We want a battery robot figure for children from three up: a bump-and-go floor toy about as tall as a hand is long, standing on two feet. You switch it on and it goes off across a hard indoor floor with lights flashing at face, chest and feet and a voice and tunes playing. When it runs into a wall or a chair leg it has to find its own way out within about 3 seconds, from any angle. The child can pose the arms and they stay put. The hands should take the little accessories we already sell, which have a 4 x 7 mm grip. Plan on 100,000 a year.

With the arms down it has to fit a box 130 mm wide, 90 deep and 200 high inside, and weigh no more than 320 g with batteries. It should do between 0.1 and 0.25 m/s on fresh batteries; slower looks broken, faster worries parents. It runs on 4.5 V from ordinary household batteries, draws no more than 2 W in play, and one set must last 4 hours. One switch stops everything. The toy standards give us two ten-second pulls: 69 N sideways on a hand and 50 N on the corner of the battery cover. That cover must need a tool to open, and whatever holds it shut mustn't get lost.

We're a plastic toy moulder. Our presses run one colour per shot, so a second colour is a second piece. Everything goes together by hand with screwdrivers, hand presses, glue and soldering irons; there is no welding equipment.

**Design reasoning**

The figure has to move, free itself from obstacles and survive a hard pull on an arm, in a box 130 x 90 x 200 mm. Movement decides most of the layout, so I start at the floor.

Stepping legs are the obvious picture of a robot. At 0.1 m/s and a stride of perhaps 20 mm that is five steps a second, each on one foot, with the batteries above. I make both legs and feet one rigid shell and let the toy roll on hidden wheels.

**Getting away from a wall**

A bumper switch and a reversing motor would sense only where the bumper is touched, and two motors for steering add a second 17 g motor and gear train. I prefer one motor and a turret that turns freely under the feet. An upright shaft runs down through it and drives the wheel axle by bevel gears of 16 and 12 teeth. Both 15 mm wheels are fast on that axle, so while they roll they hold their heading and the body trails behind on two idlers, 35.5 mm further back. One idler is pressed on its axle and one runs free, so neither skids in a turn.

When the toy is blocked, the same gears swing the turret. Each newton of pull at the tyres comes with 7.5 x 16/12 = 10 N mm of torque on the turret. A tyre stands 7.85 mm off the middle and resists with at most 7.85 N mm per newton, so the turret turns even if that tyre bears all the weight. A wider track would look steadier, but above 10 mm per side a single loaded tyre could hold the turret back. If the toy leans, the skirt of a foot catches it after 3.5 mm.

For speed, a 130-size motor gives about 0.55 mN m at 7,500 rpm on 4.5 V. Stages of 9:30, 10:36 and 10:40 make 48:1 to the shaft and 36:1 to the wheels: 208 rpm, or 0.16 m/s. The motor lies flat at ankle height, so the first stage is a crown gear; a worm would also turn the corner but waste more in sliding. With 65% passed by the gears the shaft gets 0.55 x 48 x 0.65 = 17 mN m, and the tyres pull 17 x 0.75 / 7.5 = 1.7 N. The toy weighs about 2.6 N and needs perhaps 0.4 N to roll. About 1.5 N rests on the turret, so on most floors the tyres slip before the motor stalls. Holding the heading puts (1 + 10/7.85) / 2 = 1.14 times the pull on one tyre; with 0.75 N on it and a grip of 0.8, that allows only 0.53 N. The drag must be measured; if it comes near that, the turret needs more weight. If hair jams both axle and turret, the stalled motor puts 84 / 4.7 = 18 N on a bevel tooth, an estimated 42 MPa at its root. Acetal yields at some 60 MPa, so I leave out a slip clutch; fatigue from repeated jams is still to be worked out.

The gears are acetal, on 2 mm steel pins and shafts. The gearbox cover alone sets the pins' centres; the base has loose 2.4 mm holes that only back them up. Cover and turret are acetal, and the base is ABS, because the turret and gears slide on it. The turret's greased shoulder, 7 mm across, drags with under 1 N mm, and lets the turret rock by a degree so that both tyres touch.

**Four hours from one set**

Lamps, chip and speaker take 0.16 A at most and the running motor 0.14 A, so 4 hours need 1.2 Ah. AAA cells hold about 1 Ah at that current and AA cells about 2, so it is three AA. Feet and ankles are full of motor and turret, so the cells stand upright in the lower back, in a bay 44.2 mm wide and 58.3 long. Lips keep a reversed cell off its contact.

A stalled motor takes 0.62 A, too much for a 0.5 A slide switch together with the rest. The switch therefore feeds only the electronics and the gate of a MOSFET, which switches the motor. One switch still stops everything. A resettable fuse guards the motor's branch. Eight LEDs do the lighting: two in the head, four behind the chest and one in each toe.

**A body that closes round its joints**

I split the body into front and rear shells. A left and right split would run a seam down the face and chest and through the lens openings. With this one the seam also traps the neck, the shoulder pegs and the knee discs without a screw of their own. The neck is rectangular, so the head can't twist its wires.

At 100,000 a year, injection moulding suits every plastic piece. Shells are ABS with 1.5 mm walls, at least 1 degree of draft on most faces and 3 degrees where a core shuts on its cavity. One colour per shot makes the grey belt, hip trims, discs and fists separate pieces, and the blue visor, chest lens and toe lenses separate polystyrene ones. The gates of the visor and toe lenses lie over small pockets, so their stubs don't hold these lenses off their seats. A slide from below forms the holes for the sole's screws.

The shoulder is the hardest-worked joint. Each arm has an 11 mm peg with a flange of 15 x 2.5 mm behind a 3 mm ledge in the body. The 69 N pull acts 59 mm from the shoulder line, which is 4.1 N m. That puts some 250 to 290 N on one side of the flange, depending on how much the peg's neck takes, and I estimate 27 to 31 MPa at its root. Snap-in prongs would have far less section there. For the pose, plastic rubbing on plastic would change with every 0.1 mm of shrinkage. A rubber O-ring, 11 x 1.5, squeezed by 17% in a 13.5 mm seat, evens that out. An arm of about 12 g asks for some 4 mN m.

The battery door hooks in with two tabs below and has two screws above. The screws have waisted shanks and hang in the door when undone. At the door's corner, 50 N loads the nearer screw with about 50 x 38.6 / 33 = 58 N. Spread over 4.8 mm of thread, 2.3 mm thick, that is under 2 MPa.

**Putting it together**

The axle gets its bevel pinion, wheels and tyres on a hand press. The shaft goes through turret and gearbox base, and its upper gear is pressed on. The cover, upside down, takes pins, motor and gears, then the base. This unit and the idlers go on the sole. Head and arms are closed on their own; the arms are cemented and each has one hidden screw.

The front body then takes trims, lenses, board, head, arms and knee discs. Leads from eyes, toes, motor and back end in four keyed plugs on the board, with enough slack to reach them with the body 40 mm open. Six screws close the body, and the sole goes on from below with four. For service the sole and back unscrew; glued lenses and arms do not come apart.

**What holds, and what worries me**

- Box: met, at 116 x 81 x 180 mm with the arms down.
- Mass: met on paper. The budget is 260 g with cells; adding up the pieces gives some 273 g of the 320 allowed, to be weighed.
- Speed: met by calculation, 0.16 m/s at 4.5 V under load and about 0.2 when it rolls freely, within 0.1 to 0.25. It will fall as the cells run down.
- Power: met in play, (0.24 + 0.16) x 4.5 = 1.8 W of 2 with the tyres spinning, to be measured on fresh cells. A stall takes 3.5 W until the fuse trips.
- Four hours: enough charge on paper; to be tested with sound and lights on.
- Leaving a wall: to be tested. The blocked turret should swing at about 88 rpm, half a turn in 0.34 s of the 3 s allowed from any angle.
- Pull of 50 N: calculated to hold, to be tested. Pull of 69 N: not shown yet. The shoulder flange's 31 MPa is under the 40 or so where ABS yields, but leaves out the notch at its fillet; work that out, thicken the flange if it fails, then test.
- Cover opened by tool, screws kept: met. One switch: met.
- Arms that stay put: to be tested over many turns.
- Accessory grip, 4 x 7 mm: met; the hole is 4.4 mm at its narrowest and 7.4 mm the other way.
- Voice and tunes: open until the chip, which isn't in the model yet, is chosen.
- One colour per piece and hand assembly: met.

The turret's underside is only 1.5 mm off the floor, the price of hiding the drive in the feet. Carpet and door strips will stop the toy. It may also veer when it starts, until the body lines up behind the turret. The motor's fuse holds 0.25 A against 0.24 A with spinning tyres, so a warm room could trip it early. It must be replaced by one that holds 0.24 A warm yet trips at 0.62 A.

design.py (build123d, millimetres) builds the pieces and their assembly, and ends with product, the parts list, where each made piece names the folder of its shop programs. Its other words: bodies: what moves as one, the first standing still; joins: how the copies of a body hold; joints: a tree, each at 0 in the pose drawn; loops: pins that close a linkage; couples: gears, screws, belts and cables; rolls: how it runs on the floor; cables: drawn only; order: each copy with the way it comes from, and how far; show: about six seconds of the product at work; along: threaded on before the wire is fixed; yearly: how many are made in a year; spec: the ratings, loads, sizes and flows of such a product; turn: leaves its place by turning; drives: what moves each axis. Part 1 of 3:

FILE: design.py
import math
from bisect import bisect
from functools import cache
from itertools import accumulate

from build123d import *


FRONT, REAR = -1, 1  # the shells part at y = 0 and are drawn off along y
INNER, OUTER = -1, 1  # so do the arms and fists, in their own frames
CURVE = "curve"  # marks a point of an outline that lies on a curve; the others are corners
WALL = 1.5
DRAFT = 1
SHUT_OFF = 3  # draft where a mould's core shuts on its cavity
CORNER_R, THIN_R, ROOT_R = 0.8, 0.6, 0.4  # inside corners between walls, between thin walls, and at the roots of ribs and bosses
GATE_ROOM = 0.6  # for the vestige of a gate, which stands up to 0.5 proud
LENS_GATE, LENS_GATE_POCKET = 0.8, 1.4  # diameters of a lens's pin gate, and of the pocket behind it
PLAY = 0.1

# Sculpted bodies, as rows of (place along the body, left, right, depth in front, depth behind, fullness).
FOOT = [(2, -2.8, 40.8, 42.3, 38, 5), (10, -2.7, 40.7, 41.5, 37.7, 5), (16, -2.3, 40.3, 39.5, 36.6, 4.8), (20, -2.4, 39.2, 36, 34.6, 4.6),
        (23.5, -2.2, 37, 29, 30.5, 4.3), (26, 0, 34, 19.5, 23, 4), (27.5, 7, 30, 10, 10, 3.5)]
SHIN = [(17, -1.3, 33.7, 18.5, 20, 3.8), (28, -1.3, 33.7, 18, 19.5, 3.8), (36, -1.3, 34, 17.2, 19, 3.6), (56, -1.3, 34.4, 15, 15, 3.2)]
THIGH = [(35, 5, 33, 14, 14.5, 3), (48, 6, 33.4, 13.6, 14.5, 2.9), (57, 8, 33.8, 13.2, 14.5, 2.8), (67, 10.5, 33.8, 12.3, 14, 2.7), (74, 13, 33.3, 10.8, 12.5, 2.6),
         (79, 15, 30.8, 8, 9, 2.4), (81.3, 16, 26, 5, 5, 2.2), (82, 17, 19.5, 2.5, 2.5, 2)]
PELVIS = [(18, -14, 14, 15.3, 12, 2.6), (36, -12, 12, 12.2, 12, 2.3), (47, -11.5, 11.5, 10, 12, 2.2), (57, -13, 13, 11.3, 12, 2.1), (66, -17, 17, 14, 12, 2.2), (73, -20, 20, 15.4, 12, 2.3),
          (81, -20.8, 20.8, 14.6, 12, 2.4), (90, -22.2, 22.2, 15.8, 12, 2.5), (101, -24.5, 24.5, 17, 12, 2.5)]
CHEST = [(87, -23.5, 23.5, 18, 15.5, 2.6), (97, -27.3, 27.3, 19.3, 16.3, 2.7), (104, -29.6, 29.6, 20.2, 16.7, 2.8), (111, -31, 31, 20.7, 17, 2.9), (118, -31.2, 31.2, 20.8, 17, 3),
         (124, -30.8, 30.8, 19.8, 17, 3), (129, -29.6, 29.6, 17.2, 16.3, 2.8), (132.5, -26, 26, 14.3, 14.3, 2.5), (135, -20, 20, 11.5, 11.5, 2.2), (136.3, -11, 11, 7, 7, 2)]
HALF_SKULL = [(6, 19.2, 20), (11, 17.6, 18.8), (15, 15.2, 16.8), (18, 12.3, 14.1), (19.8, 8.5, 9.8)]  # (x, half height, depth)
SKULL = [(x, -r, r, deep, deep, 2.3) for x, r, deep in sorted([(0, 19.8, 20.4), *HALF_SKULL, *((-x, r, deep) for x, r, deep in HALF_SKULL)])]
SLEEVE = [(-14.5, -9.8, 10.8, 9.7, 7.5, 2.6), (-7, -11, 11.6, 10, 9.6, 2.6), (-1, -11, 11.6, 10, 9.3, 2.5)]
UPPER_ARM = [(-27, 3, 17, 6, 6.5, 2.3), (-18, -2.5, 13, 7, 7, 2.3), (-8, -7, 9, 7, 6.5, 2.3)]
FOREARM = [(0.5, -31, -25, 2.5, 3, 2), (2.5, -35, -21, 6, 6.6, 2.2), (8, -38.5, -18, 8.5, 9.4, 2.5), (17, -41, -16.5, 9.4, 11.5, 2.7), (28, -42.2, -17, 9.5, 12.7, 2.7), (37.5, -42, -18.3, 9.3, 13, 2.6)]
CUFF = [(30, -41, -19.2, 8.3, 12, 2.6), (35, -41, -19.2, 8.3, 12, 2.6), (40, -40.8, -19.8, 7.6, 11.9, 2.6)]
PALM = [(0, -9, 9, 7.8, 7.8, 3.5), (3, -9.4, 9.4, 8.4, 8.4, 3.5), (8, -9.4, 9.4, 8.4, 8.4, 3.5)]
THUMB = [(1, -1, 8, 9, 9, 3), (5, -1, 9, 10.6, 10.6, 3), (9.5, 1, 8.8, 10.6, 10.6, 3), (11.5, 3.5, 7.5, 8, 8, 2.5)]

# Outlines seen from the front, as (x, z); those that start on the centre line are mirrored
CHEST_EDGE = [(0, 90.5), (10, 92.7), (27, 96.3), (40, 96.3), (40, 145), (0, 145)]
PECTORAL = [(0, 101), (7.8, 97.6), (17, 102, CURVE), (27.6, 110), (40, 107.5), (40, 145), (0, 145)]
COLLAR = [(0, 123.9, CURVE), (4, 123.9, CURVE), (8, 124.1, CURVE), (11.8, 125.5, CURVE), (13.9, 130, CURVE), (15, 135, CURVE), (16, 141), (12.8, 141), (12.2, 137, CURVE), (11.4, 133.5, CURVE),
          (9.8, 130.4, CURVE), (6, 129.4, CURVE), (0, 129.2, CURVE)]
SLIT = [(12.2, 103.2), (19, 106.4, CURVE), (24.3, 111, CURVE), (27.7, 115.3), (26.9, 116), (22.4, 111.8, CURVE), (16.7, 108.4, CURVE), (12.4, 106.4)]
WAIST_GROOVES = [[(8.6, 86), (9.4, 86), (10.4, 94), (9.6, 94)], [(15.8, 86), (16.6, 86), (18.4, 96), (17.6, 96)]]
BELT = [(0, 77.2, CURVE), (8, 77.8, CURVE), (15, 80, CURVE), (21, 83.6), (26, 83.6), (26, 90.3), (23, 90.3), (14, 88.2, CURVE), (7, 87.7), (3.5, 89.3), (0, 89.5)]
BELT_RIM = [(5, 84.5), (14, 85.8, CURVE), (27, 88.2), (27, 92), (5, 92)]
BELT_NOTCHES = [[(x, z), (x + 1.6, z + 0.5), (x + 1.6, z + 3.3), (x, z + 2.8)] for x, z in ((9, 79), (13, 80.2), (16.8, 81.8))]
BELT_WEDGE = [(1.2, 76.5), (7.4, 76.5), (7.4, 81.2)]
HIP_TRIM = [(2.1, 57.7), (5.6, 57.7), (12.2, 64.7), (12.5, 70.7), (18.2, 76.8), (18.2, 78.9), (14.5, 77.2, CURVE), (7.8, 73.2), (4.9, 66.5, CURVE), (3, 60), (2.1, 59.5)]
CODPIECE = [(0, 60), (2.3, 60), (4.2, 66.5, CURVE), (6.4, 71.8), (0, 71.8)]
GROIN_PLATE = [(0.6, 57.2), (0.6, 50), (4, 48), (6.6, 52.3), (4.2, 54.5), (4.6, 57.2)]
SHIELD = [(0, 33), (8, 44.3), (3.7, 48.5), (3.2, 52), (0, 54.2)]
THIGH_PLATE = [(19.6, 56.8), (30, 56.8), (40, 59), (40, 87), (22, 87), (20.2, 76)]
THIGH_PANELS = [[(16.3, 44.5), (19.3, 44.5), (23.7, 48.6), (23.7, 59), (20.4, 59), (18.7, 51, CURVE)], [(28.3, 48.6), (32.5, 45.6), (40, 45.6), (40, 61), (28.3, 61)]]
THIGH_PADS = [[(22.7, 74.1), (29.3, 74.1), (26.8, 76.9, CURVE), (22.7, 77.8)], [(22.4, 66.8), (30.1, 66.8), (30.1, 70.6), (22.4, 70.6)], [(21.7, 56.3), (31.2, 56.3), (28.6, 62.2), (24.2, 62.2)]]
# The shin's top and the thigh's inner face slope back into the groin: (depth, outline) near and far
SHIN_EDGE = [(20, [(-6, 10), (50, 10), (50, 42.2), (22, 42.2), (18, 40), (-6, 28.5)]), (-1, [(-6, 10), (50, 10), (50, 43.2), (22, 43.2), (13, 55), (-6, 43.5)])]
THIGH_EDGE = [(17, [(17, 30), (50, 30), (50, 90), (23.5, 90), (22.5, 57)]), (-1, [(-2, 30), (50, 30), (50, 90), (16, 90), (3.5, 57)])]
# The inside of the groove between the feet, seen from the side, as (depth, z)
GROOVE = {FRONT: [(33.2, 2.4), (32.2, 10, CURVE), (29.2, 16.3, CURVE), (26.6, 19.6, CURVE), (23.5, 21.5, CURVE), (18.2, 23.1, CURVE), (10, 23.9)],
          REAR: [(30.3, 2.4), (29.6, 10, CURVE), (27.5, 16.3, CURVE), (25.5, 19.6, CURVE), (22.5, 21.9, CURVE), (17.5, 23.3, CURVE), (10, 23.9)]}
SHIN_PLATE = [(25.5, 22), (40, 22), (40, 41), (29, 35.2)]
INSTEP = [(6, -12), (6.3, -23), (7.5, -26, CURVE), (10.5, -27.5), (19, -28.3, CURVE), (26.5, -28), (30, -26.3, CURVE), (31.5, -23), (32.5, -12)]  # seen from above, as (x, y)
VISOR = [(0, 152.3, CURVE), (5, 151.4, CURVE), (11.1, 149.2), (14.6, 152.6, CURVE), (16.1, 157.5, CURVE), (15.8, 162.3), (8, 163.6, CURVE), (0, 164, CURVE)]
CREST = [(0, 166), (8.5, 166), (12.8, 179), (13.5, 184), (0, 184)]
CHEEK = [(10.2, 135), (10.5, 143, CURVE), (12.2, 148.3, CURVE), (15.6, 152.2, CURVE), (17.1, 157.5, CURVE), (16.6, 163, CURVE), (14.3, 168, CURVE), (15, 173, CURVE), (17, 181), (30, 181), (30, 135)]
FOREARM_PLATE = [(10, -24), (20, -20.5), (23, -20.5), (25, -25, CURVE), (32, -30), (25, -35, CURVE), (23, -39), (20, -39), (10, -35)]  # seen from the side

# Tapping screws, 2.3 mm, and the bosses that take them
SCREW_D, SCREW_L, SCREW_HEAD = 2.3, 8, (4.4, 1.9)
PILOT_D, CLEAR_D, BOSS_D, WELL_D, COLUMN_D = 1.85, 2.5, 4.8, 4.9, 7.4
SPIGOT = (3.9, 0.8)  # diameter, height; it centres a boss in the column opposite
SEAT = 2.4  # from the parting to the screw's head

# Trunk
SKIRT_Z = 3.5
FOOT_X = 19
STRAP = (19, 1)  # width behind the seam, rise
STRAP_GROOVES, STRAP_GROOVE = (9.5, 14.5), (1, 0.6)  # heights; width, depth
GROIN = (24, 25, 78, 6)  # half width, from z, to z, depth
KNEE = (36.2, 42)  # x of the disc's seat, z
DISC_D = 19.6
DISC_WALL = 2.1  # the wall that a disc's flange lies behind
KNEE_STEM, EAR_STEM = 9, 13
SHOULDER_Z = 120.5
SOCKET_X, SOCKET_D = 33.4, 20
# A pull of 69 N sideways on the fist puts 250 N on one side of the peg's flange, and 27 MPa in its root
PEG_D, PEG_FLANGE_D, PEG_FLANGE_T, PEG_FILLET, PEG_SEAT_X = 11, 15, 2.5, 0.5, 28.6
RING_CORD, RING_SEAT_D, RING_SEAT_X = 1.5, 13.5, 31.6  # O-ring 11 x 1.5, squeezed by 17%
NECK_Z, NECK_D = 137.6, 25
STEM = (7, 6, 9.5, 135)  # half width, depth, half width and top of the flange
NECK_GATE = (9.2, 2.1, 2)  # x of the body shells' gates; half width and depth of the head's pocket over them
LENS_Z, LENS_D = 106.3, 19.6
LENS_FACE, LENS_TILT = 21, 6
WEB = (8.2, 9.5)  # depths of the web that joins the chest lens and its wings
BUCKLE_Z, BUCKLE_D = 84.6, 11.8
BELT_PEGS = [(-11.5, 84), (11.5, 84)]
TRIM_PEGS = [(6.8, 62.5), (9.7, 71)]
TRIM_PEG_D = 2
TOE_W, TOE_H, TOE_CORNER, TOE_Z = 34, 9.2, 2.2, 11.3
TOE_FLOOR = 33.5  # depth of the recess's floor
TOE_GATE_Z = TOE_Z - TOE_H / 2 + 0.7  # on the back of the lens's rim
TOE_RIBS, TOE_RIB_PITCH = 11, 2.6
TOE_TAB_X, TOE_TAB_W, TOE_TAB_FLOOR = 9, 5, 40
TRUNK_SCREWS = [(s * x, z) for x, z in ((21, 126.5), (28.3, 70), (28.3, 55)) for s in (-1, 1)]

# Back
BACK_Y, BACK_W, BACK_TOP = 18.4, 48.2, 112.5
CELL_D, CELL_L, CELL_PITCH = 14.3, 50.3, 14.6  # IEC LR6 (AA)
BAY_W, BAY_Z, BAY_FLOOR, BAY_END = 44.2, 45, 2, 2
STRIP, DIMPLE_D, DIMPLE_H, CONTACT_EDGE, CONTACT_RIB = 0.3, 2.6, 0.9, 6.5, 1.25  # a plus dimple lies 0.65 behind the lips, and a cell's pip is 1.0 at the least
SPRING_D, SPRING_WIRE, SPRING_L, SPRING_FREE = 5.6, 0.5, 4, 8
BAY_L = 2 * (CONTACT_RIB + STRIP) + DIMPLE_H + CELL_L + SPRING_L
BAY_MID = BAY_Z + BAY_L / 2
CELL_Y = BAY_FLOOR + CELL_PITCH / 2 + PLAY
CONTACT_H, CONTACT_R, CONTACT_PLAY, BARB = 11.5, 1, 0.15, 0.35
TAG_W, TAG_L, TAG_R = 2.4, 5, 0.6
TAG_EYE = (1.1, 1.3)  # diameter, from the tip
DOOR_Y, DOOR_LAP, DOOR_TAB_X, DOOR_TAB_W = 16.9, 1.7, 16, 8
GUSSET = 1.4  # inside, behind the door's rebate
DOOR_SCREWS, DOOR_SEAT = [(-16.5, 106.9), (16.5, 106.9)], 16.4  # the heads lie below the back's face
LUG_W, LUG_Y, LUG_HOLE = 7.4, 14.2, 1.95  # the screws tap their way through the door's lugs once, and then hang in them by their waists
WAIST_D, WAIST_L, THREAD_L, DOOR_PITCH = 1.6, 7.2, 4.8, 0.8
DOOR_RIB, DOOR_RIB_X = 1.15, (CELL_PITCH / 2, 21.2)
DOOR_RIB_Y = CELL_Y - CELL_D / 2 + CONTACT_H + 0.25
SWITCH_Y, SWITCH_Z, SWITCH_HOLES, SWITCH_TRAVEL = 12, 39.4, 15, 3  # SS-12F15
SWITCH_EYE, SWITCH_PILOT, SWITCH_SCREW = 2.2, 1.65, (2, 5)
SPEAKER_D, SPEAKER_Y, SPEAKER_Z = 28, 10, 119.4
GRILLE_Z, GRILLE_PITCH, GRILLE_D = 121, 3.3, 2

# Board and lamps
BOARD = [(18.3, -14), (18.3, -10.5), (24, -7), (24, 12), (22, 14)]  # half its outline, about its middle
BOARD_T, BOARD_Z = 1.2, 107
BOARD_SCREWS = [(-13, 113.5), (13, 113.5)]
LED_D, LED_PITCH = 3, 2.54
CHEST_LEDS = [(-3.5, LENS_Z), (3.5, LENS_Z)]
SLIT_LEDS, LED_CUP = [(-18.5, 107.7), (18.5, 107.7)], (4.1, 13.6)  # each shines into the root of a wing from a cup: its diameter, and the depth of its end
LEAD_D = 0.9
WIRE_FORK = (6.5, 52, 2.4, 1.2)  # x, z, width of the slot and of a prong
# Keyed plugs and surface-mount sockets, Molex PicoBlade 51021 and 53261, 1 A: poles, x, and the edge that the mouth faces (1 the upper)
PLUGS = {"back": (5, 1.1, -1), "motor": (2, 12.6, -1), "toes": (4, -11.6, -1), "eyes": (4, 0, 1)}
PLUG_PITCH, PLUG_ROW, PLUG_H, PLUG_MOUTH = 1.25, 10.6, 3.4, 2.6  # PLUG_ROW: from the board's middle to a socket's origin; PLUG_MOUTH: from there to its mouth
PLUG_NOSE, PLUG_GRIP, PLUG_TIGHT = 2.9, 1.1, 0.015  # PLUG_TIGHT: the friction lock, as an even oversize of the nose

# Head
HEAD_Z = 158.3
EAR = (21.4, 157.6)  # x of the disc's seat, z
VISOR_FLOOR = 13
VISOR_GATE_Z = VISOR[-1][1] - 0.7  # on the back of the visor's rim
EYES = [(-9, 157), (9, 157)]
HEAD_SCREWS = [(-9.5, 170), (9.5, 170)]

# Arms, in their own frame: x forward, y out along the shoulder axis, z up
ARM_X = 44.5
PEG_L = ARM_X - PEG_SEAT_X + 2 * PLAY + PEG_FLANGE_T  # from the arm's seam to the end of the shoulder's peg
ARM_ANGLE = 66  # forearms below level
BALL = [(-10.8, 10.4), (-6, 12.9), (0, 13.6), (5.5, 12.2), (9.8, 7.6)]  # (y, radius)
SLEEVE_Z, FOREARM_END, WRIST_X = -13.3, 36.5, 39
ARM_SCREWS = [(0, 0)]  # hidden in the shoulder's peg
ARM_PEGS = [(10, -28.5), (28, -29.5)]
FIST_Y, FIST_Z = 3.4, -30.6
FINGERS, FINGER_PITCH = 4, 4.9
FIST_L, FIST_DEEP = 18.8, 9.1
GRIP = (11.3, 4.6, 7.4)  # the hole through the fist: from the wrist, length, width
STUB = (3.9, 4, 5, 5.4)  # length, half height, depth, half height of the flange
WRIST_GATE = (6.2, 2, 1)  # the arm shells' gates on the wrist: height over the fist's middle, width, depth
FIST_PEGS = [(5.3, -6), (5.3, 6)]

# Drive
MODULE, BACKLASH, SHIFT = 0.5, 0.06, 0.3
MOTOR_TEETH, CROWN_TEETH, PINION_TEETH, MIDDLE_TEETH, OUTPUT_TEETH = 9, 30, 10, 36, 40
REDUCTION = CROWN_TEETH / MOTOR_TEETH * MIDDLE_TEETH / PINION_TEETH * OUTPUT_TEETH / PINION_TEETH  # 48 to the output shaft, 36 to the wheels: 7,500 rpm gives 0.16 m/s
BEVEL_MODULE, BEVEL_TEETH, AXLE_TEETH = 0.7, 16, 12  # with the motor stalled, 18 N on a tooth and 42 MPa at its root
BEVEL_FACE, BEVEL_BACK = (2.4, 4.7), 5.5  # from the cones' apex to the teeth's ends, and to the end of the hub
AXLE_FACE = (3.3, 6)  # the same on the axle
SHAFT_D, TIGHT_D, FREE_D = 2, 1.95, 2.1
STEP_D = 2.5  # the middle of the output shaft and of the drive axle, whose shoulders stop what is pressed on
LEAD_IN = 0.3
CASE_WALL = 1.3
GEAR_GATE, GATE_TRACK = 5.5, 2.6  # from a spur gear's axis to its gate; width of the groove that the output gear's gate runs over
# Both drive wheels are fast on the axle, so the turret runs straight and the body trails behind it on the idlers, whatever way it was left.
# Each newton of pull turns the turret with 10 N mm (the wheel's radius x 16 / 12), and the tyres hold that for as long as they grip.
# When the toy is held up they slip. They stand only 7.85 off the middle, so the turret then swings whichever of them bears the weight.
WHEEL_D, WHEEL_X, HUB_L = 15, 6.35, 4.2  # WHEEL_X: the drive wheels' inner faces
RIM_D, BEAD, TYRE_W = 11.6, 0.4, 3
WHEEL_GATE, WHEEL_GATE_R = 0.9, 2.75  # a drive wheel's pin gate: diameter, and distance from the axle; it passes under the bevel gear's teeth
TYRE_BORE = 11.3  # stretched by 3% on the rim, but drawn at its free size
AXLE_Z, AXLE_L = WHEEL_D / 2, 25
TURRET_Y, TURRET_D, TURRET_Z, TURRET_ROOF = -11.5, 35, 3.3, 13.1
TURRET_RIB_X, TURRET_RIB_W = 11.25, 1.2
TURRET_SCREWS, TURRET_SEAT = [(0, -11.5), (0, 11.5)], 4.1
DISH = (7, 2.5)  # radius and floor of the cover's room for the bevel pinion
# 1.5 N of the toy's weight lies on the journal's greased shoulder, which drags with under 1 N mm. The turret rocks on it by a degree, as far as
# its outer ring lets it: both tyres stay on the floor at every heading, with the idlers up to 0.6 too high or too low.
JOURNAL_D, THRUST_D = 5, 7
RING_D, RING_W, RING_GAP = 30.4, 1.2, 0.3
SHAFT_Z, SHAFT_L = 9.7, 12
CASE_Z = 15.6  # underside of the gearbox
DECK_Z = CASE_Z + CASE_WALL
GEAR_Z, GEAR_W, GEAR_STEP = 17.2, 2, 2.4
OUTPUT_ROOF, MIDDLE_ROOF = GEAR_Z + GEAR_W + 0.55, GEAR_Z + GEAR_STEP + GEAR_W + GATE_ROOM
MIDDLE_PAD_Z = GEAR_Z + GEAR_STEP + GEAR_W + 0.25  # the pad under the roof that keeps the middle gear down
OUTPUT_AT = Vector(0, TURRET_Y)
MIDDLE_WAY, CROWN_WAY = 165, 90  # directions from each spindle to the next; the bores' play lets the gears stand 0.15 further apart, at a contact ratio of 1.2
MIDDLE_AT = OUTPUT_AT + Vector(MODULE * (OUTPUT_TEETH + PINION_TEETH) / 2, 0).rotate(Axis.Z, MIDDLE_WAY)
CROWN_AT = MIDDLE_AT + Vector(MODULE * (MIDDLE_TEETH + PINION_TEETH) / 2, 0).rotate(Axis.Z, CROWN_WAY)
PIN_Z, MIDDLE_PIN_L, CROWN_PIN_L = 15.8, 10, 14
PIN_HOLE = 2.4  # ISO 273 medium: the pins stand 2 d deep in the cover, which alone sets the gears' centres, and the base only backs them up
MOTOR_D, MOTOR_FLATS, MOTOR_L, MOTOR_BOSS, MOTOR_SHAFT_L = 20.1, 15.1, 25, 6.1, 9  # 130-size can
MOTOR_BELL, CRUSH = 10, 0.2  # the widest rear boss that 130 motors are sold with; height of the ribs that take up the can's tolerance
MOTOR_AT = Vector(CROWN_AT.X + 13, CROWN_AT.Y, 27.2)
PINION_BORE, PINION_L, PINION_END, PINION_HUB = 1.97, 6.5, 0.9, (4.6, 1.5)  # PINION_L: the bore's depth; hub: diameter, length
CROWN_ROOT, CROWN_TOOTH, CROWN_RIM = MOTOR_AT.Z - GEAR_Z - 3, 1.08, 8.6  # the crown's face over the gear's lower end, its teeth's height, its radius
CROWN_HUB_Z = MOTOR_AT.Z - 2
CASE_SCREWS = [(-21.5, 10.5), (23, -9.8)]
DOWELS, DOWEL_D, DOWEL_L = [(-24, 1), (16.5, -9.6)], 2.4, 4  # they enter the cover before the shaft, the pins and the teeth do
DOWEL_SLOT = 0.8  # the second dowel, by the output shaft, locates the cover; the first clocks it, in a slot that is this much longer than wide
MOUNTS = [(-27, -17), (27, -17), (0, 19.5)]
IDLER_X, IDLER_Y, IDLER_W = 24.5, 24, 5  # IDLER_X: the idlers' inner faces
IDLER_END, IDLER_HEAD = 1, (3.2, 0.8)  # the fixed idler's closed end; diameter and height of the head that keeps the loose one
IDLER_AXLE_L = 2 * (IDLER_X + IDLER_W) + 2 * PLAY - IDLER_END  # under the head
IDLER_ROOM = 4 * PLAY + GATE_ROOM  # in the sole, outside each idler: for its end play and the gate on its web
KEEPER_X, FORK_PLAY = 21.3, 0.3
SOLE_SCREWS = {FRONT: [(-31, -28), (31, -28)], REAR: [(-13, 31), (13, 31)]}
SOLE_SEAT, SOLE_BOSS = 5.6, (7, 14)


def arch(z, x0, x1, deep, n, side, past=0.0, spans=14):
    """Half a section at height z: from x0 to x1 on the parting, deep toward side. n: 2 an ellipse, 6 nearly square."""
    middle, half = (x0 + x1) / 2, (x1 - x0) / 2
    lean = min(math.tan(math.radians(1.3 * DRAFT)) * deep, 0.6 * half)
    turns = [k * math.pi / 400 for k in range(401)]
    rise = [abs(math.sin(t)) ** (2 / n) if 0 < k < 400 else 0 for k, t in enumerate(turns)]
    fine = [Vector(middle + (half - lean * r) * math.copysign(abs(math.cos(t)) ** (2 / n), math.cos(t)), side * ((deep + past) * r - past), z) for t, r in zip(turns, rise)]
    run = [0, *accumulate((b - a).length for a, b in zip(fine, fine[1:]))]
    spots = [(bisect(run, s := run[-1] * k / spans) - 1, s) for k in range(1, spans)]
    points = [fine[0], *(fine[i] + (fine[i + 1] - fine[i]) * ((s - run[i]) / (run[i + 1] - run[i])) for i, s in spots), fine[-1]]
    ways = [Vector(-lean, way * side * deep, 0).normalized() * (run[-1] / spans) for way in (1, -1)]
    return Wire([Edge.make_spline(points, ways, parameters=list(range(spans + 1)), scale=False), Edge.make_line(points[-1], points[0])])


def even(rows):
    """Rows at even steps, each with its rates of change, on curves that pass through the given ones without overshoot."""
    steps = [math.hypot(b[0] - a[0], max(abs(v - u) for u, v in zip(a[1:4], b[1:4]))) for a, b in zip(rows, rows[1:])]
    rates = [[(v - u) / h for u, v in zip(a, b)] for a, b, h in zip(rows, rows[1:], steps)]
    slopes = [rates[0], *([2 * p * q / (p + q) if p * q > 0 else 0 for p, q in zip(a, b)] for a, b in zip(rates, rates[1:])), rates[-1]]
    count = 2 * len(rows) - 1
    for i in range(count):
        s, k = i * sum(steps) / (count - 1), 0
        while k < len(steps) - 1 and s > steps[k]:
            s, k = s - steps[k], k + 1
        t, h = s / steps[k], steps[k]
        ends = list(zip(rows[k], rows[k + 1], slopes[k], slopes[k + 1]))
        yield ([(1 + 2 * t) * (1 - t) ** 2 * a + t * (1 - t) ** 2 * h * p + t * t * (3 - 2 * t) * b + t * t * (t - 1) * h * q for a, b, p, q in ends],
               [6 * t * (1 - t) * (b - a) / h + (1 - t) * (1 - 3 * t) * p + t * (3 * t - 2) * q for a, b, p, q in ends])


def body(rows, side, grow=0.0):
    """The half of a sculpted body on that side, lofted along z. grow: its skin moved out, or in for the room inside it."""
    sections = []
    for (z, x0, x1, deep, n), rate in even([(*r[:3], r[3 if side < 0 else 4], r[5]) for r in rows]):
        slopes = [-rate[1] / rate[0], rate[2] / rate[0], rate[3] / rate[0]]
        mean = sum(slopes) / 3
        shift = -grow * mean / math.hypot(1, mean)
        left, right, out = (s * shift + grow * math.hypot(1, s) for s in slopes)
        sections.append(arch(z + shift, x0 - left, x1 + right, deep + out, n, side, 0.3 * (grow < -1), 22 if rows[0][5] > 4 else 14))
    return Solid.make_loft(sections)


def lying(shape, z=0):
    """A body turned so that its rows run along x and their widths along z."""
    return Pos(0, 0, z) * shape.mirror(Plane(origin=(0, 0, 0), z_dir=(1, 0, -1)))


def flipped(points):
    return [(-p[0], *p[1:]) for p in points[::-1]]


def whole(points):
    """An outline from its right half."""
    return points + flipped([p for p in points if p[0]])


def pair(*shapes):
    return [*shapes, *(s.mirror(Plane.YZ) for s in shapes)]


def frame(x0, x1, z0, z1):
    return [(x0, z0), (x1, z0), (x1, z1), (x0, z1)]


def spread(points, grow):
    """The points (x, z) of an outline, moved out by grow."""
    spots = [Vector(p[0], 0, p[1]) for p in points]
    legs = [(b - a).normalized() for a, b in zip(spots, spots[1:] + spots[:1])]
    way = math.copysign(1, sum(a.X * b.Z - b.X * a.Z for a, b in zip(spots, spots[1:] + spots[:1])))
    return [p + Vector(a.Z + b.Z, 0, -a.X - b.X) * (way * grow / (1 + a.dot(b))) for p, a, b in zip(spots, legs[-1:] + legs, legs)]


def joined(points, spots):
    """A closed wire through spots: straight from corner to corner, smooth through the points between."""
    corners = [k for k, p in enumerate(points) if len(p) == 2]
    strokes = [(spots + spots)[a:b + 1] for a, b in zip(corners, corners[1:] + [corners[0] + len(spots)])]
    runs = [[0, *accumulate(math.dist(p[:2], q[:2]) for p, q in zip((points + points)[a:b], (points + points)[a + 1:]))] for a, b in zip(corners, corners[1:] + [corners[0] + len(spots)])]
    return Wire([Edge.make_line(*s) if len(s) == 2 else Edge.make_spline(s, parameters=run) for s, run in zip(strokes, runs)])


def outline(points, y=0.0, grow=0.0):
    return joined(points, [p + Vector(0, y, 0) for p in spread(points, grow)])


def prism(points, side, start=-1.0, end=48.0, true=0.0, draft=DRAFT, grow=0.0):
    """An outline drawn out toward side, from depth start to end. It is true to size at depth true, and narrows outward by draft."""
    return Solid.make_loft([outline(points, side * d, grow - (d - true) * math.tan(math.radians(draft))) for d in (start, end)], ruled=True)


def recess(points, side, floor, end=48.0, grow=0.0):
    """An outline that is true at depth floor and widens outward: a pocket from outside, or a pad from inside."""
    return prism(points, side, floor, end, floor, -DRAFT, grow)


def post(x, z, side, start, end, d, draft=DRAFT):
    """A round post along y, d across at depth start, that narrows toward depth end by draft."""
    base = Plane(origin=(x, side * start, z), z_dir=(0, side * (end - start), 0))
    return Solid.make_cone(d / 2, d / 2 - abs(end - start) * math.tan(math.radians(draft)), abs(end - start), base)


def pillar(at, start, end, d, draft=DRAFT):
    """The same along z."""
    base, long = Plane(origin=(*tuple(at)[:2], start), z_dir=(0, 0, end - start)), abs(end - start)
    return Solid.make_cone(d / 2, d / 2 - long * math.tan(math.radians(draft)), long, base) if draft else Solid.make_cylinder(d / 2, long, base)


def upright(shape):
    """A shape that was drawn toward the rear, stood up so that its outline is the plan."""
    return shape.mirror(Plane(origin=(0, 0, 0), z_dir=(0, 1, -1)))


def rib(x0, x1, y0, y1, start, end, draft=DRAFT):
    """A block along z, true at height start, that narrows toward height end by draft."""
    return upright(prism(frame(x0, x1, y0, y1), REAR, start, end, start, draft * math.copysign(1, end - start)))


def barrel(x0, x1, z, d, y=0):
    """A cylinder along x."""
    return Solid.make_cylinder(d / 2, x1 - x0, Plane(origin=(x0, y, z), x_dir=(0, 0, 1), z_dir=(1, 0, 0)))


def pad(x0, x1, z, d, side, start=0.0, draft=DRAFT):
    """Half a barrel on the parting, with draft on its end at x1."""
    return barrel(x0, x1 + 1, z, d) & prism(frame(x0 - 2, x1, z - d, z + d), side, start, draft=draft)


def rounded(shape, radius, axis):
    """A block or drum with all its edges rounded but those of its base, from which axis points away."""
    return shape.fillet(radius, shape.edges() - shape.faces().sort_by(axis)[0].edges())


def coved(room, radius, *walls, where=lambda middle: True):
    """A shell's room less the walls, ribs or bosses that stand in it, with a radius at their roots; where picks the roots by their middles."""
    left = room.cut(*walls)
    return left.fillet(radius, [edge for edge in new_edges(room, *walls, combined=left) if abs((edge @ 0.5).Y) > 0.6 and where(edge @ 0.5)])


def trimmed(room, limit, radius):
    """What lies of a room within a limit, with a radius where the two meet."""
    left = room & limit
    return left.fillet(radius, [edge for edge in new_edges(room, limit, combined=left) if abs((edge @ 0.5).Y) > 0.6]) if radius else left


def turned(*profile):
    with BuildPart() as part:
        with BuildSketch(Plane.XZ):
            Polygon(*profile, align=None)
        revolve(axis=Axis.Z)
    return part.part


def depth(shape, side, x, z):
    """How far a shape stands from the parting at (x, z)."""
    return max([side * hit.Y for hit, _ in shape.find_intersection_points(Axis((x, 0, z), (0, side, 0)))], default=0)


def panel(ground, raised, points, side, bevel=0.5):
    """The part of the raised skin within an outline, with an edge that slopes down to the ground skin over twice bevel."""
    dense = []
    for p, q in zip(points, points[1:] + points[:1]):
        cuts = round(math.dist(p, q) / 3.5) if len(p) == len(q) == 2 and max(depth(raised, side, *p), depth(raised, side, *q)) else 1
        dense += [p, *((p[0] + (q[0] - p[0]) * k / cuts, p[1] + (q[1] - p[1]) * k / cuts, CURVE) for k in range(1, cuts))]
    foot, brow = spread(dense, bevel), spread(dense, -bevel)
    low = [depth(ground, side, p.X, p.Z) - 0.3 for p in foot]
    high = [max(depth(raised, side, p.X, p.Z) + 0.3, d + 0.8) for p, d in zip(brow, low)]
    middle = [joined(dense, [p + Vector(0, side * d, 0) for p, d in zip(*ring)]) for ring in ((foot, low), (brow, high))]
    return raised & Solid.make_loft([outline(dense, -side * 5, bevel + 0.4), *middle, outline(dense, side * (max(high) + 3), -bevel - 0.3)], ruled=True)


def relief(rows, side, ground, rise, *outlines, bevel=0.5):
    """Panels on a sculpted body, from one offset of its skin to another."""
    skins = body(rows, side, ground), body(rows, side, rise)
    return [panel(*skins, points, side, bevel) for points in outlines]


def sloped(edge, side, grow=0.0):
    return Solid.make_loft([outline(points, side * d, grow) for d, points in edge], ruled=True)


def bosses(spots, side):
    """What the screws of a pair of shells bite in."""
    return [post(x, z, side, -1, 30, BOSS_D, -0.6) for x, z in spots]


def pilots(spots, side, room, start=-1.0):
    return [post(x, z, side, start, min(depth(room, side, x, z) - 0.8, start + 15), PILOT_D + 0.05, 0.5) for x, z in spots]


def spigots(spots, side):
    return [post(x, z, side, 0, -SPIGOT[1], SPIGOT[0], 3) - post(x, z, side, -1, 1, PILOT_D + 0.05, 0.5) for x, z in spots]


def pegs(spots, side):
    """They stand beyond the parting, and locate a pair of shells that are cemented together."""
    return [post(x, z, side, 0, -3, TRIM_PEG_D) for x, z in spots]


def columns(spots, side):
    """What their heads bear on, each with a recess for the spigot opposite."""
    return [post(x, z, side, -1, 30, COLUMN_D, -DRAFT) - post(x, z, side, -2, SPIGOT[1] + 0.2, SPIGOT[0] + 0.3) for x, z in spots]


def wells(spots, side):
    return [post(x, z, side, SEAT, 30, WELL_D, -DRAFT) + post(x, z, side, 0.5, SEAT + 1, CLEAR_D, -DRAFT) for x, z in spots]


def gate_pocket(x, z, floor):
    """In the floor of a lens's recess."""
    return post(x, z, FRONT, floor - GATE_ROOM, floor + 0.5, LENS_GATE_POCKET, -DRAFT)


def disc_seat(x, z, stem, side):
    """The notch in a seam for a disc's stem, and the recess behind it for the flange."""
    return pair(pad(x - 6, x + 0.4, z, stem + 2 * PLAY, side, -9, SHUT_OFF) + pad(x - 7, x - DISC_WALL, z, DISC_D - 4, side, -9))


# ---------------------------------------------------------------- trunk
# Each shell is its skin, with all that the mould's cavity forms, less its hollow, with all that the core forms.


def shin(side, grow=0.0, corner=0.0):
    return trimmed(body(SHIN, side, grow), sloped(SHIN_EDGE, side, 1.3 * grow), corner)


def thigh(side, grow=0.0, corner=0.0):
    return trimmed(body(THIGH, side, grow), sloped(THIGH_EDGE, side, 1.4 * grow), corner) if side == FRONT else body(THIGH, side, grow)


def chest(side, grow=0.0, corner=0.0):
    return trimmed(body(CHEST, side, grow), prism(whole(CHEST_EDGE), side, end=25, true=5, draft=2, grow=grow), corner)


def leg(side):
    """The left leg, from the thigh's crown to the skirt."""
    with BuildPart() as limb:
        add(thigh(side))
        add(relief(THIGH, side, 0, 0.9, THIGH_PLATE, bevel=0.4))
        if side == FRONT:
            add(relief(THIGH, side, 0, 0.55, *THIGH_PANELS, bevel=0.35))
            add(relief(THIGH, side, 0.7, 1.9, *THIGH_PADS))
        add(shin(side))
        add(relief(SHIN, side, 0, 0.6, SHIN_PLATE, bevel=0.4))
        add(pad(28, *KNEE, DISC_D - 0.4, side))
        add(body(FOOT, side))
        if side == FRONT:
            add(body(FOOT, side, 1.2) & upright(prism(INSTEP, REAR, 20, 30, true=26, draft=10)))
        else:
            (wide, deep), strap = STRAP_GROOVE, body(FOOT, side, STRAP[1]) & prism(frame(28, 50, 0, 30), side, end=STRAP[0])
            floor = body(FOOT, side, STRAP[1] - deep)
            add(strap - [recess(frame(30, 50, z - wide / 2, z + wide / 2), side, 0, STRAP[0] + 1) - floor for z in STRAP_GROOVES])
    return limb.part


def skirt_to_neck(side):
    """The skirt's edge and the neck's top have draft too."""
    return prism(frame(-60, 60, SKIRT_Z, NECK_Z), side, draft=0.6)


def trunk(side):
    """What the front and the rear of the body have in common."""
    with BuildPart() as skin:
        add(chest(side))
        add(relief(CHEST, side, 0, 0.7, whole(PECTORAL), bevel=0.4))
        add(relief(CHEST, side, 0.7, 1.7, whole(COLLAR)))
        add(pair(pad(24, SOCKET_X, SHOULDER_Z, SOCKET_D, side)))
        add(Solid.make_cylinder(NECK_D / 2, 9, Plane.XY.offset(NECK_Z - 7)) & prism(frame(-20, 20, 120, NECK_Z + 1), side, 0))
        add(body(PELVIS, side))
        if side == FRONT:
            add(prism(frame(-GROIN[0], *GROIN[:3]), side, 0, GROIN[3]))
        else:
            add(prism(frame(-BACK_W / 2, BACK_W / 2, 15, BACK_TOP), side, 0, BACK_Y))
        add(pair(leg(side)))
        add(skirt_to_neck(side), mode=Mode.INTERSECT)
    return skin.part


@cache
def trunk_room(side):
    corner = CORNER_R * (side == FRONT)  # behind, the cell bay takes these corners' place
    with BuildPart() as room:
        add(chest(side, -WALL, corner))
        add(body(PELVIS, side, -WALL))
        if side == FRONT:
            add(prism(frame(-GROIN[0], *GROIN[:3]), side, -0.3, GROIN[3] - WALL, grow=-WALL))
        else:
            add(prism(frame(-BACK_W / 2, BACK_W / 2, 15, BACK_TOP), side, -0.3, BACK_Y - WALL, grow=-WALL))
        groove = outline([(side * d, *rest) for d, *rest in GROOVE[side] + [(-0.3, 24.1), (-0.3, 2.4)]], 6).rotate(Axis.Z, 90)
        extrude(Face(groove), 12, dir=(1, 0, 0))  # joins the feet inside
        add(pair(thigh(side, -WALL, corner) + shin(side, -WALL, corner) + body(FOOT, side, -WALL)))
    return room.part


def shoulder_ledges(side):
    """The thicker wall behind each shoulder, on which the peg's flange bears."""
    return pair(recess(frame(PEG_SEAT_X - 0.4, SOCKET_X, SHOULDER_Z - SOCKET_D / 2 + 1, SHOULDER_Z + SOCKET_D / 2 - 1), side, -1, 25))


def seam_notches(side):
    """Seats for the neck, the shoulder pegs and the knee discs, half in each shell."""
    half, deep, flange, top = STEM
    neck = prism(frame(-half, half, top - 5, NECK_Z + PLAY), side, -0.3, deep + PLAY, deep + PLAY, SHUT_OFF) + prism(frame(-flange, flange, top - 5, top), side, -0.3, deep + PLAY, grow=PLAY)
    shoulder = (barrel(PEG_SEAT_X - 1, RING_SEAT_X + 1, SHOULDER_Z, PEG_D + 0.3) + pad(PEG_SEAT_X - PEG_FLANGE_T - 0.7, PEG_SEAT_X, SHOULDER_Z, PEG_FLANGE_D + 1, side, -9)
                + (pad(RING_SEAT_X - 1, SOCKET_X + 0.4, SHOULDER_Z, RING_SEAT_D, side, -9, SHUT_OFF) & prism(frame(RING_SEAT_X, 40, 100, 140), side, -7)))
    return [neck, *pair(shoulder), *disc_seat(*KNEE, KNEE_STEM, side)]


def sole_bosses(side):
    return [recess(frame(x - BOSS_D / 2, x + BOSS_D / 2, *SOLE_BOSS), side, abs(y) - BOSS_D / 2) for x, y in SOLE_SCREWS[side]]


def sole_pilots(side):
    """A side core forms these from below."""
    return [pillar(at, SKIRT_Z, SOLE_BOSS[1] + 1, PILOT_D + 0.1, 0.6) for at in SOLE_SCREWS[side]]


def toe_outline(x=0):
    half = [(TOE_W / 2 - TOE_CORNER, -TOE_H / 2), (TOE_W / 2, TOE_CORNER - TOE_H / 2), (TOE_W / 2, TOE_H / 2 - TOE_CORNER), (TOE_W / 2 - TOE_CORNER, TOE_H / 2)]
    return [(x + u, TOE_Z + v) for u, v in whole(half)]


def toe_tabs(x, grow=0.0, floor=TOE_TAB_FLOOR):
    low = TOE_Z - TOE_H / 2
    return [recess(frame(u - TOE_TAB_W / 2, u + TOE_TAB_W / 2, low - 0.9, low + 1), FRONT, floor, grow=grow) for u in (x - TOE_TAB_X, x + TOE_TAB_X)]


@cache
def front_body_skin():
    with BuildPart() as skin:
        add(trunk(FRONT))
        add(relief(PELVIS, FRONT, 0, 0.5, whole(CODPIECE), GROIN_PLATE, flipped(GROIN_PLATE), bevel=0.3))
        add(relief(PELVIS, FRONT, 0, 1.1, whole(SHIELD), bevel=0.4))
        add(post(0, LENS_Z + 0.4, FRONT, 17, 24, LENS_D + 5.5, 17) & body(CHEST, FRONT, 1.5))  # ring round the lens
        add(post(0, LENS_Z, FRONT, 14, 25, LENS_D + 0.3, -0.5), mode=Mode.SUBTRACT)
        add(pair(prism(SLIT, FRONT, 10, 25, true=10, draft=-0.6, grow=PLAY)), mode=Mode.SUBTRACT)
        sunk = body(PELVIS, FRONT, -0.4)
        add(pair(*((prism(points, FRONT, 5, 18, true=12, draft=-2) - sunk) - chest(FRONT, 0.2) for points in WAIST_GROOVES)), mode=Mode.SUBTRACT)
        add(pair(prism(HIP_TRIM, FRONT, 6.3, 20, true=10, draft=-DRAFT, grow=0.2) - sunk), mode=Mode.SUBTRACT)
        add([post(x, z, FRONT, 6.5, 20, TRIM_PEG_D + PLAY, -0.5) for x, z in BELT_PEGS + TRIM_PEGS + flipped(TRIM_PEGS)], mode=Mode.SUBTRACT)
        toe_recess = rounded(recess(toe_outline(FOOT_X), FRONT, TOE_FLOOR, grow=PLAY), ROOT_R, Axis.Y)
        add(pair(toe_recess + toe_tabs(FOOT_X, PLAY) + gate_pocket(FOOT_X, TOE_GATE_Z, TOE_FLOOR)), mode=Mode.SUBTRACT)
        add(pair(post(FOOT_X, TOE_Z, FRONT, TOE_FLOOR - 2, TOE_FLOOR + 1, LED_D + PLAY, -0.5)), mode=Mode.SUBTRACT)
    return skin.part


@cache
def front_body_hollow():
    room, reach = trunk_room(FRONT), FOOT_X + TOE_W / 2 + 8
    toe_wall = recess(frame(-reach, reach, TOE_Z - TOE_H / 2, TOE_Z + TOE_H / 2), FRONT, TOE_FLOOR - WALL, grow=1.4)  # behind the toe lenses
    with BuildPart() as hollow:
        add(coved(room, ROOT_R, toe_wall, *bosses(TRUNK_SCREWS, FRONT), *(post(x, z, FRONT, WEB[1], 30, BOSS_D, -0.6) for x, z in BOARD_SCREWS)))
        add(sole_bosses(FRONT) + shoulder_ledges(FRONT), mode=Mode.SUBTRACT)
        x, z, slot, prong = WIRE_FORK
        add(pair(*(recess(frame(u, u + prong, z - prong, z + prong), FRONT, 0.3, 12) for u in (x - slot / 2 - prong, x + slot / 2))), mode=Mode.SUBTRACT)  # forks for the toe lamps' leads
        add(pilots(TRUNK_SCREWS, FRONT, room) + pilots(BOARD_SCREWS, FRONT, room, WEB[1] - 1))
        add(seam_notches(FRONT))
    return hollow.part


def make_front_body():
    with BuildPart() as shell:
        add(front_body_skin())
        add(front_body_hollow(), mode=Mode.SUBTRACT)
        add(sole_pilots(FRONT), mode=Mode.SUBTRACT)
        add(spigots(TRUNK_SCREWS, FRONT))
    return shell.part


def both_ends(shapes):
    """Features of the cell bay's lower end, with their copies turned about its middle."""
    return [*shapes, *(s.rotate(Axis((0, 0, BAY_MID), (0, 1, 0)), 180) for s in shapes)]

def cell_bay():
    """The room for three AA cells, and the door's rebate. Staggered ribs and lips hold the contacts; the lips keep a reversed cell off its dimple."""
    half, top, divide = BAY_W / 2, BAY_Z + BAY_L, CELL_PITCH / 2
    lip = BAY_Z + CONTACT_RIB + STRIP + 0.05
    brow, slot = lip + WALL, CONTACT_EDGE + CONTACT_PLAY
    standing = [frame(x - 1, x + 1, BAY_Z - 1, BAY_Z + CONTACT_RIB) for x in (-CELL_PITCH, 0, CELL_PITCH)]
    jamb = [(half + 1, BAY_Z - 1), (CELL_PITCH + slot, BAY_Z - 1), (CELL_PITCH + slot, lip), (half - 2.4, lip), (half - 2.4, brow), (half + 1, brow)]
    standing += [jamb, flipped(jamb), [(divide + u, z) for u, z in whole([(divide - slot, BAY_Z - 1), (divide - slot, lip), (2.3, lip), (2.3, brow)])]]
    with BuildPart() as bay:
        add(rounded(prism(frame(-half, half, BAY_Z, top), REAR, BAY_FLOOR, 25, BAY_FLOOR, -0.6), CORNER_R, -Axis.Y))
        dividers = pair(prism(frame(divide - 0.7, divide + 0.7, BAY_Z + 10, top - 10), REAR, 1, BAY_FLOOR + 3))  # between the cells
        add(coved(bay.part, ROOT_R, *dividers), mode=Mode.REPLACE)
        add(both_ends([prism(points, REAR, 1, 12, BAY_FLOOR, 0.6) for points in standing]), mode=Mode.SUBTRACT)
        add(both_ends([recess(frame(CELL_PITCH - TAG_W / 2, CELL_PITCH + TAG_W / 2, lip - 0.05, lip + 0.6), REAR, 0.2, BAY_FLOOR + 1, grow=0.3)]))  # for the solder tags
        add(recess(frame(-half - 0.25, half + 0.25, BAY_Z - DOOR_LAP, top + DOOR_LAP), REAR, DOOR_Y, 25))
        add(pair(recess(frame(DOOR_TAB_X - DOOR_TAB_W / 2, DOOR_TAB_X + DOOR_TAB_W / 2, BAY_Z - DOOR_LAP + 0.1, BAY_Z + 1), REAR, DOOR_Y - 2, 25, grow=0.2)))
        for x, z in DOOR_SCREWS:
            add(recess(frame(x - LUG_W / 2, x + LUG_W / 2, top - 1, z + LUG_W / 2), REAR, LUG_Y, 25, grow=0.15))
            add(post(x, z, REAR, DOOR_SEAT - WAIST_L, DOOR_SEAT, CLEAR_D + PLAY, -0.5))  # the thread lies free in here when the screw is undone
            add(post(x, z, REAR, DOOR_SEAT - WAIST_L + 0.5, DOOR_SEAT - WAIST_L - THREAD_L - 0.7, PILOT_D + 0.05, 0.5))
    return bay.part


@cache
def rear_body_skin():
    with BuildPart() as skin:
        add(trunk(REAR))
        add(cell_bay(), mode=Mode.SUBTRACT)
        add(wells(TRUNK_SCREWS, REAR), mode=Mode.SUBTRACT)
        add(recess(frame(-SWITCH_TRAVEL / 2, SWITCH_TRAVEL / 2, SWITCH_Z - 0.1, SWITCH_Z + 0.1), REAR, DOOR_Y - 1, 25, grow=1.8), mode=Mode.SUBTRACT)
        grille = [Vector(ring * GRILLE_PITCH, 0).rotate(Axis.Z, 60 * k / max(ring, 1)) for ring in range(3) for k in range(max(6 * ring, 1))]
        add([post(p.X, GRILLE_Z + p.Y, REAR, 12, 25, GRILLE_D - 0.2, -DRAFT) for p in grille], mode=Mode.SUBTRACT)
    return skin.part


@cache
def rear_body_hollow():
    half, low, inside = BAY_W / 2 + WALL, BAY_Z - BAY_END, BACK_Y - WALL
    switch = [(-SWITCH_HOLES / 2, SWITCH_Z), (SWITCH_HOLES / 2, SWITCH_Z)]
    bay = prism(frame(-half, half, low, BAY_Z + BAY_L + BAY_END), REAR, BAY_FLOOR - WALL, 25, BAY_FLOOR, -0.6)
    speaker_ring = (post(0, SPEAKER_Z, REAR, SPEAKER_Y - 1.5, 25, SPEAKER_D + 2.4, -DRAFT) - post(0, SPEAKER_Z, REAR, SPEAKER_Y, 5, SPEAKER_D + PLAY, -DRAFT)
                    - post(0, SPEAKER_Z, REAR, 5, 26, SPEAKER_D - 2))
    keepers = pair(prism(frame(KEEPER_X - WALL / 2, KEEPER_X + WALL / 2, AXLE_Z + SHAFT_D / 2 + 0.04, 30), REAR, IDLER_Y - 2.5, 40, IDLER_Y, -0.6))  # bear on the idler axle
    chest_screws, thigh_screws = TRUNK_SCREWS[:2], TRUNK_SCREWS[2:]
    bay_ties = pair(*(recess(frame(half - 0.5, x - 3, z - WALL / 2, z + WALL / 2), REAR, -1, 20) for x, z in thigh_screws if x > 0))  # tie the columns to the bay
    thigh_ties = pair(*(recess(frame(x + 2.3, x + 6, z - 2.8, z + 2.8), REAR, -1, 20) for x, z in thigh_screws if x > 0))  # and to the thigh
    room = coved(coved(trunk_room(REAR), THIN_R, bay), THIN_R, *thigh_ties)
    room = coved(room, ROOT_R, *bay_ties, where=lambda root: abs(root.X) < half + 0.3)
    room = coved(room, ROOT_R, speaker_ring, where=lambda root: root.Z > BACK_TOP and root.Y > SPEAKER_Y)
    with BuildPart() as hollow:
        add(coved(room, ROOT_R, *keepers, *sole_bosses(REAR), *columns(chest_screws, REAR)))
        add(columns(thigh_screws, REAR), mode=Mode.SUBTRACT)
        with BuildSketch(Plane.YZ):  # a gusset keeps the wall whole behind the door's rebate
            Polygon((inside - GUSSET - 0.3, low + 0.2), (inside + 0.2, low - GUSSET - 0.3), (inside + 0.2, low + 0.2), align=None)
        extrude(amount=DOOR_TAB_X, both=True, mode=Mode.SUBTRACT)
        add(pair(prism(frame(DOOR_TAB_X - DOOR_TAB_W / 2 - 0.4, DOOR_TAB_X + DOOR_TAB_W / 2 + 0.4, BAY_Z - 4, BAY_Z - DOOR_LAP), REAR, 0.2, DOOR_Y, DOOR_Y, 0.6)))
        x, z = DOOR_SCREWS[1]
        add(pair(recess(frame(x - LUG_W / 2 - WALL, half + 0.5, z - 3, z + 6), REAR, LUG_Y - WALL, 25), post(x, z, REAR, DOOR_SEAT - WAIST_L - THREAD_L - 1.9, 20, BOSS_D, -DRAFT)), mode=Mode.SUBTRACT)
        add([post(*at, REAR, SWITCH_Y, 20, BOSS_D - 0.2, -DRAFT) for at in switch], mode=Mode.SUBTRACT)
        add([post(*at, REAR, SWITCH_Y - 1, BACK_Y - 1, SWITCH_PILOT, 0.5) for at in switch])
        add(shoulder_ledges(REAR), mode=Mode.SUBTRACT)
        add(seam_notches(REAR))
    return hollow.part


def make_rear_body():
    with BuildPart() as shell:
        add(rear_body_skin())
        add(rear_body_hollow(), mode=Mode.SUBTRACT)
        add(sole_pilots(REAR), mode=Mode.SUBTRACT)
    return shell.part


def door_wells(floor, grow=0.0):
    """They core out the door's lugs, and let the screws' heads lie below its face."""
    return [recess(frame(x - WELL_D / 2, x + WELL_D / 2, BAY_Z + BAY_L + 0.2, z + WELL_D / 2), REAR, floor, 20, grow) for x, z in DOOR_SCREWS]


def make_battery_door():
    """A ribbed plate with two tabs below and two screwed lugs above. The ribs also keep the contacts down."""
    half, top, (x, z) = BAY_W / 2 + PLAY, BAY_Z + BAY_L, DOOR_SCREWS[1]
    lug = frame(x - LUG_W / 2, x + LUG_W / 2, top - 1, z + LUG_W / 2)
    end_rib = frame(-DOOR_RIB_X[1], DOOR_RIB_X[1], top - 0.8 - DOOR_RIB, top - 0.8)
    keeper = frame(DOOR_RIB_X[0], CELL_PITCH - CONTACT_EDGE + 1.5, BAY_Z + 0.8, BAY_Z + 0.8 + DOOR_RIB)
    long_ribs = [frame(u - DOOR_RIB / 2, u + DOOR_RIB / 2, BAY_Z + 0.7, top - 0.7) for u in DOOR_RIB_X]
    with BuildPart() as door:
        add(prism(frame(-half, half, BAY_Z - DOOR_LAP + 0.2, top + DOOR_LAP - 0.2), REAR, DOOR_Y, BACK_Y, DOOR_Y))
        add(pair(prism(lug, REAR, DOOR_Y, BACK_Y, DOOR_Y), prism(lug, REAR, LUG_Y, DOOR_Y, DOOR_Y, -DRAFT)))
        add([prism(points, REAR, DOOR_RIB_Y, DOOR_Y, DOOR_Y, -0.6) for points in (end_rib, keeper, *long_ribs, *map(flipped, long_ribs))])
        with BuildSketch(Plane.XZ.offset(-DOOR_Y)):
            with Locations((-DOOR_TAB_X, BAY_Z - DOOR_LAP + 0.5), (DOOR_TAB_X, BAY_Z - DOOR_LAP + 0.5)):
                RectangleRounded(DOOR_TAB_W, 4.6, 0.5)
        extrude(amount=WALL)
        add(door_wells(DOOR_SEAT) + [post(*at, REAR, LUG_Y, DOOR_Y, LUG_HOLE, 0.5) for at in DOOR_SCREWS], mode=Mode.SUBTRACT)
        with BuildSketch(Plane.XZ.offset(-BACK_Y)):  # grooves for a thumbnail
            with Locations((0, top - 6)), GridLocations(0, 2.2, 1, 3):
                SlotOverall(14, 1.1)
        extrude(amount=0.4, mode=Mode.SUBTRACT)
    return door.part


# ---------------------------------------------------------------- trim and lenses


def disc(profile, stem, bore_end):
    """A round cap along z on a hollow stem, whose flange lies behind the shells' seam."""
    groove = DISC_WALL + 0.25
    with BuildPart() as cap:
        with BuildSketch(Plane.XZ):
            with BuildLine():
                Polyline((0, bore_end), (stem / 2 - 1.4, bore_end), (stem / 2 - 1.3, -groove - 1.2), (stem / 2 + 1, -groove - 1.2), (stem / 2 + 1, -groove - 0.04),
                         (stem / 2, -groove), (stem / 2, -0.05), (DISC_D / 2, 0.05), *profile, close=True)
            make_face()
            fillet([v for v in vertices() if v.Y > 1 and v.X > 0 and v.Y != bore_end], 0.3)
        revolve(axis=Axis.Z)
    return cap.part


def make_ear_disc():
    return disc([(DISC_D / 2 - 0.1, 1.3), (8.3, 2.6), (7.1, 2.7), (6.8, 4), (5.4, 4.9), (0, 5.1)], EAR_STEM, 3.2)


def make_knee_disc():
    return disc([(DISC_D / 2 - 0.2, 1.1), (8.3, 1.7), (5.3, 1.9), (4.7, 3.3), (0, 3.5)], KNEE_STEM, 1.8)


def trim_pegs(spots, inside):
    return [post(x, z, FRONT, (d := depth(inside, FRONT, x, z)) + 1, d - 2.6, TRIM_PEG_D + 0.1) for x, z in spots]


def make_belt():
    inside, band, rim = (body(PELVIS, FRONT, grow) for grow in (0.04, 1.5, 2.1))
    edge, face = prism(whole(BELT), FRONT, 0, 25, true=10), depth(band, FRONT, 0, BUCKLE_Z)
    with BuildPart() as belt:
        add(band)
        add(pair(panel(band, rim, BELT_RIM, FRONT, 0.35)))
        add(edge, mode=Mode.INTERSECT)
        add(pair(*(prism(points, FRONT, 5, 20, true=12, draft=-2) - body(PELVIS, FRONT, 1.1) for points in [BELT_WEDGE, *BELT_NOTCHES])), mode=Mode.SUBTRACT)
        add(post(0, BUCKLE_Z, FRONT, face - 3, face + 1.2, BUCKLE_D, 3))
        add(post(0, BUCKLE_Z, FRONT, face + 1.2, face + 1.9, BUCKLE_D - 0.8, 35))
        add(post(0, BUCKLE_Z, FRONT, face + 0.8, face + 3, BUCKLE_D - 3.8, -20), mode=Mode.SUBTRACT)
        with BuildSketch(Plane.XZ.offset(face + 0.8)):  # the buckle's bars
            for x, long in ((-2.3, 5.6), (0, 7.4), (2.3, 5.6)):
                with Locations((x, BUCKLE_Z)):
                    SlotOverall(long, 1.6, rotation=90)
        extrude(amount=0.9, taper=18)
        add(prism(whole(BELT), FRONT, -1, 25, grow=3) & body(PELVIS, FRONT, 0.04), mode=Mode.SUBTRACT)
        add(trim_pegs(BELT_PEGS, inside))
    return belt.part


@cache
def make_left_hip_trim():
    inside = body(PELVIS, FRONT, -0.36)
    with BuildPart() as trim:
        add(body(PELVIS, FRONT, 1.1) & prism(HIP_TRIM, FRONT, 3, 20, true=10))
        add(inside, mode=Mode.SUBTRACT)
        add(trim_pegs(TRIM_PEGS, inside))
    return trim.part


def make_right_hip_trim():
    return mirror(make_left_hip_trim(), Plane.YZ)


def lens_dome(profile):
    """A turned shape that leans with the chest: (radius, height over the lens's face)."""
    with BuildPart() as dome:
        with BuildSketch():
            Polygon(*profile, (profile[-1][0], -20), (0, -20), align=None)
        revolve(axis=Axis.Y)
    return Location((0, -LENS_FACE, LENS_Z), (180 + LENS_TILT, 0, 0)) * dome.part


def make_chest_lens():
    web = [(0, LENS_Z - 11.3), (7, LENS_Z - 11.3), (21, 105), (28, 114.5), (28, 117), (0, LENS_Z + 11.3)]
    rings = [(0, 1.5), (1.6, 1.35), (3.2, 0.9), (3.5, 0.4), (6, 0.3), (6.3, 0.9), (7, 0.8), (7.4, 0.2), (8.4, 0.1), (8.7, 0.6), (9.3, 0.5), (11, -1.2)]
    with BuildPart() as lens:
        add(prism(whole(web), FRONT, *WEB, true=WEB[0]))
        add(post(0, LENS_Z, FRONT, WEB[1], 26, LENS_D + 0.3, 0.6) & lens_dome(rings))
        add(pair(prism(SLIT, FRONT, WEB[1], 24, true=14, draft=0.6) & body(CHEST, FRONT, 0.6)))  # the wings that fill the slits
        add([post(x, z, FRONT, WEB[1], LED_CUP[1] + 1, LED_CUP[0] + 2) for x, z in SLIT_LEDS])
        add([post(x, z, FRONT, WEB[0], LED_CUP[1], LED_CUP[0]) for x, z in SLIT_LEDS], mode=Mode.SUBTRACT)
        add(post(0, LENS_Z, FRONT, WEB[0] - 1, 26, LENS_D - 2.4, 0.6) & lens_dome([(0, -1.1), (11, -1.3)]), mode=Mode.SUBTRACT)
        add([post(x, z, FRONT, WEB[0] - 1, WEB[1] + 1, CLEAR_D, -DRAFT) for x, z in BOARD_SCREWS], mode=Mode.SUBTRACT)
    return lens.part


def make_toe_lens():
    foot = {grow: Pos(-FOOT_X, 0, 0) * body(FOOT, FRONT, grow) for grow in (-0.6, 0, 0.6, 1.0)}
    half = TOE_H / 2 - 1.3
    ribs = [frame(x - 0.8, x + 0.8, TOE_Z - half, TOE_Z + half) for x in (TOE_RIB_PITCH * (k - (TOE_RIBS - 1) / 2) for k in range(TOE_RIBS))]
    with BuildPart() as lens:
        add(foot[0.6] & prism(toe_outline(), FRONT, TOE_FLOOR, true=TOE_FLOOR))
        chamfer(faces().sort_by(Axis.Y)[-1].edges(), LEAD_IN)  # clears the radius in its recess
        add([foot[1.0] & prism(points, FRONT, 36, 44, true=41, draft=3) for points in ribs])
        add([foot[0] & tab for tab in toe_tabs(0)])
        add(rounded(foot[-0.6] & prism(toe_outline(), FRONT, TOE_FLOOR - 1, true=TOE_FLOOR, grow=-1.1), THIN_R, -Axis.Y), mode=Mode.SUBTRACT)
    return lens.part


# ---------------------------------------------------------------- head


def skull(side, grow=0.0):
    return lying(body(SKULL, side, grow), HEAD_Z)
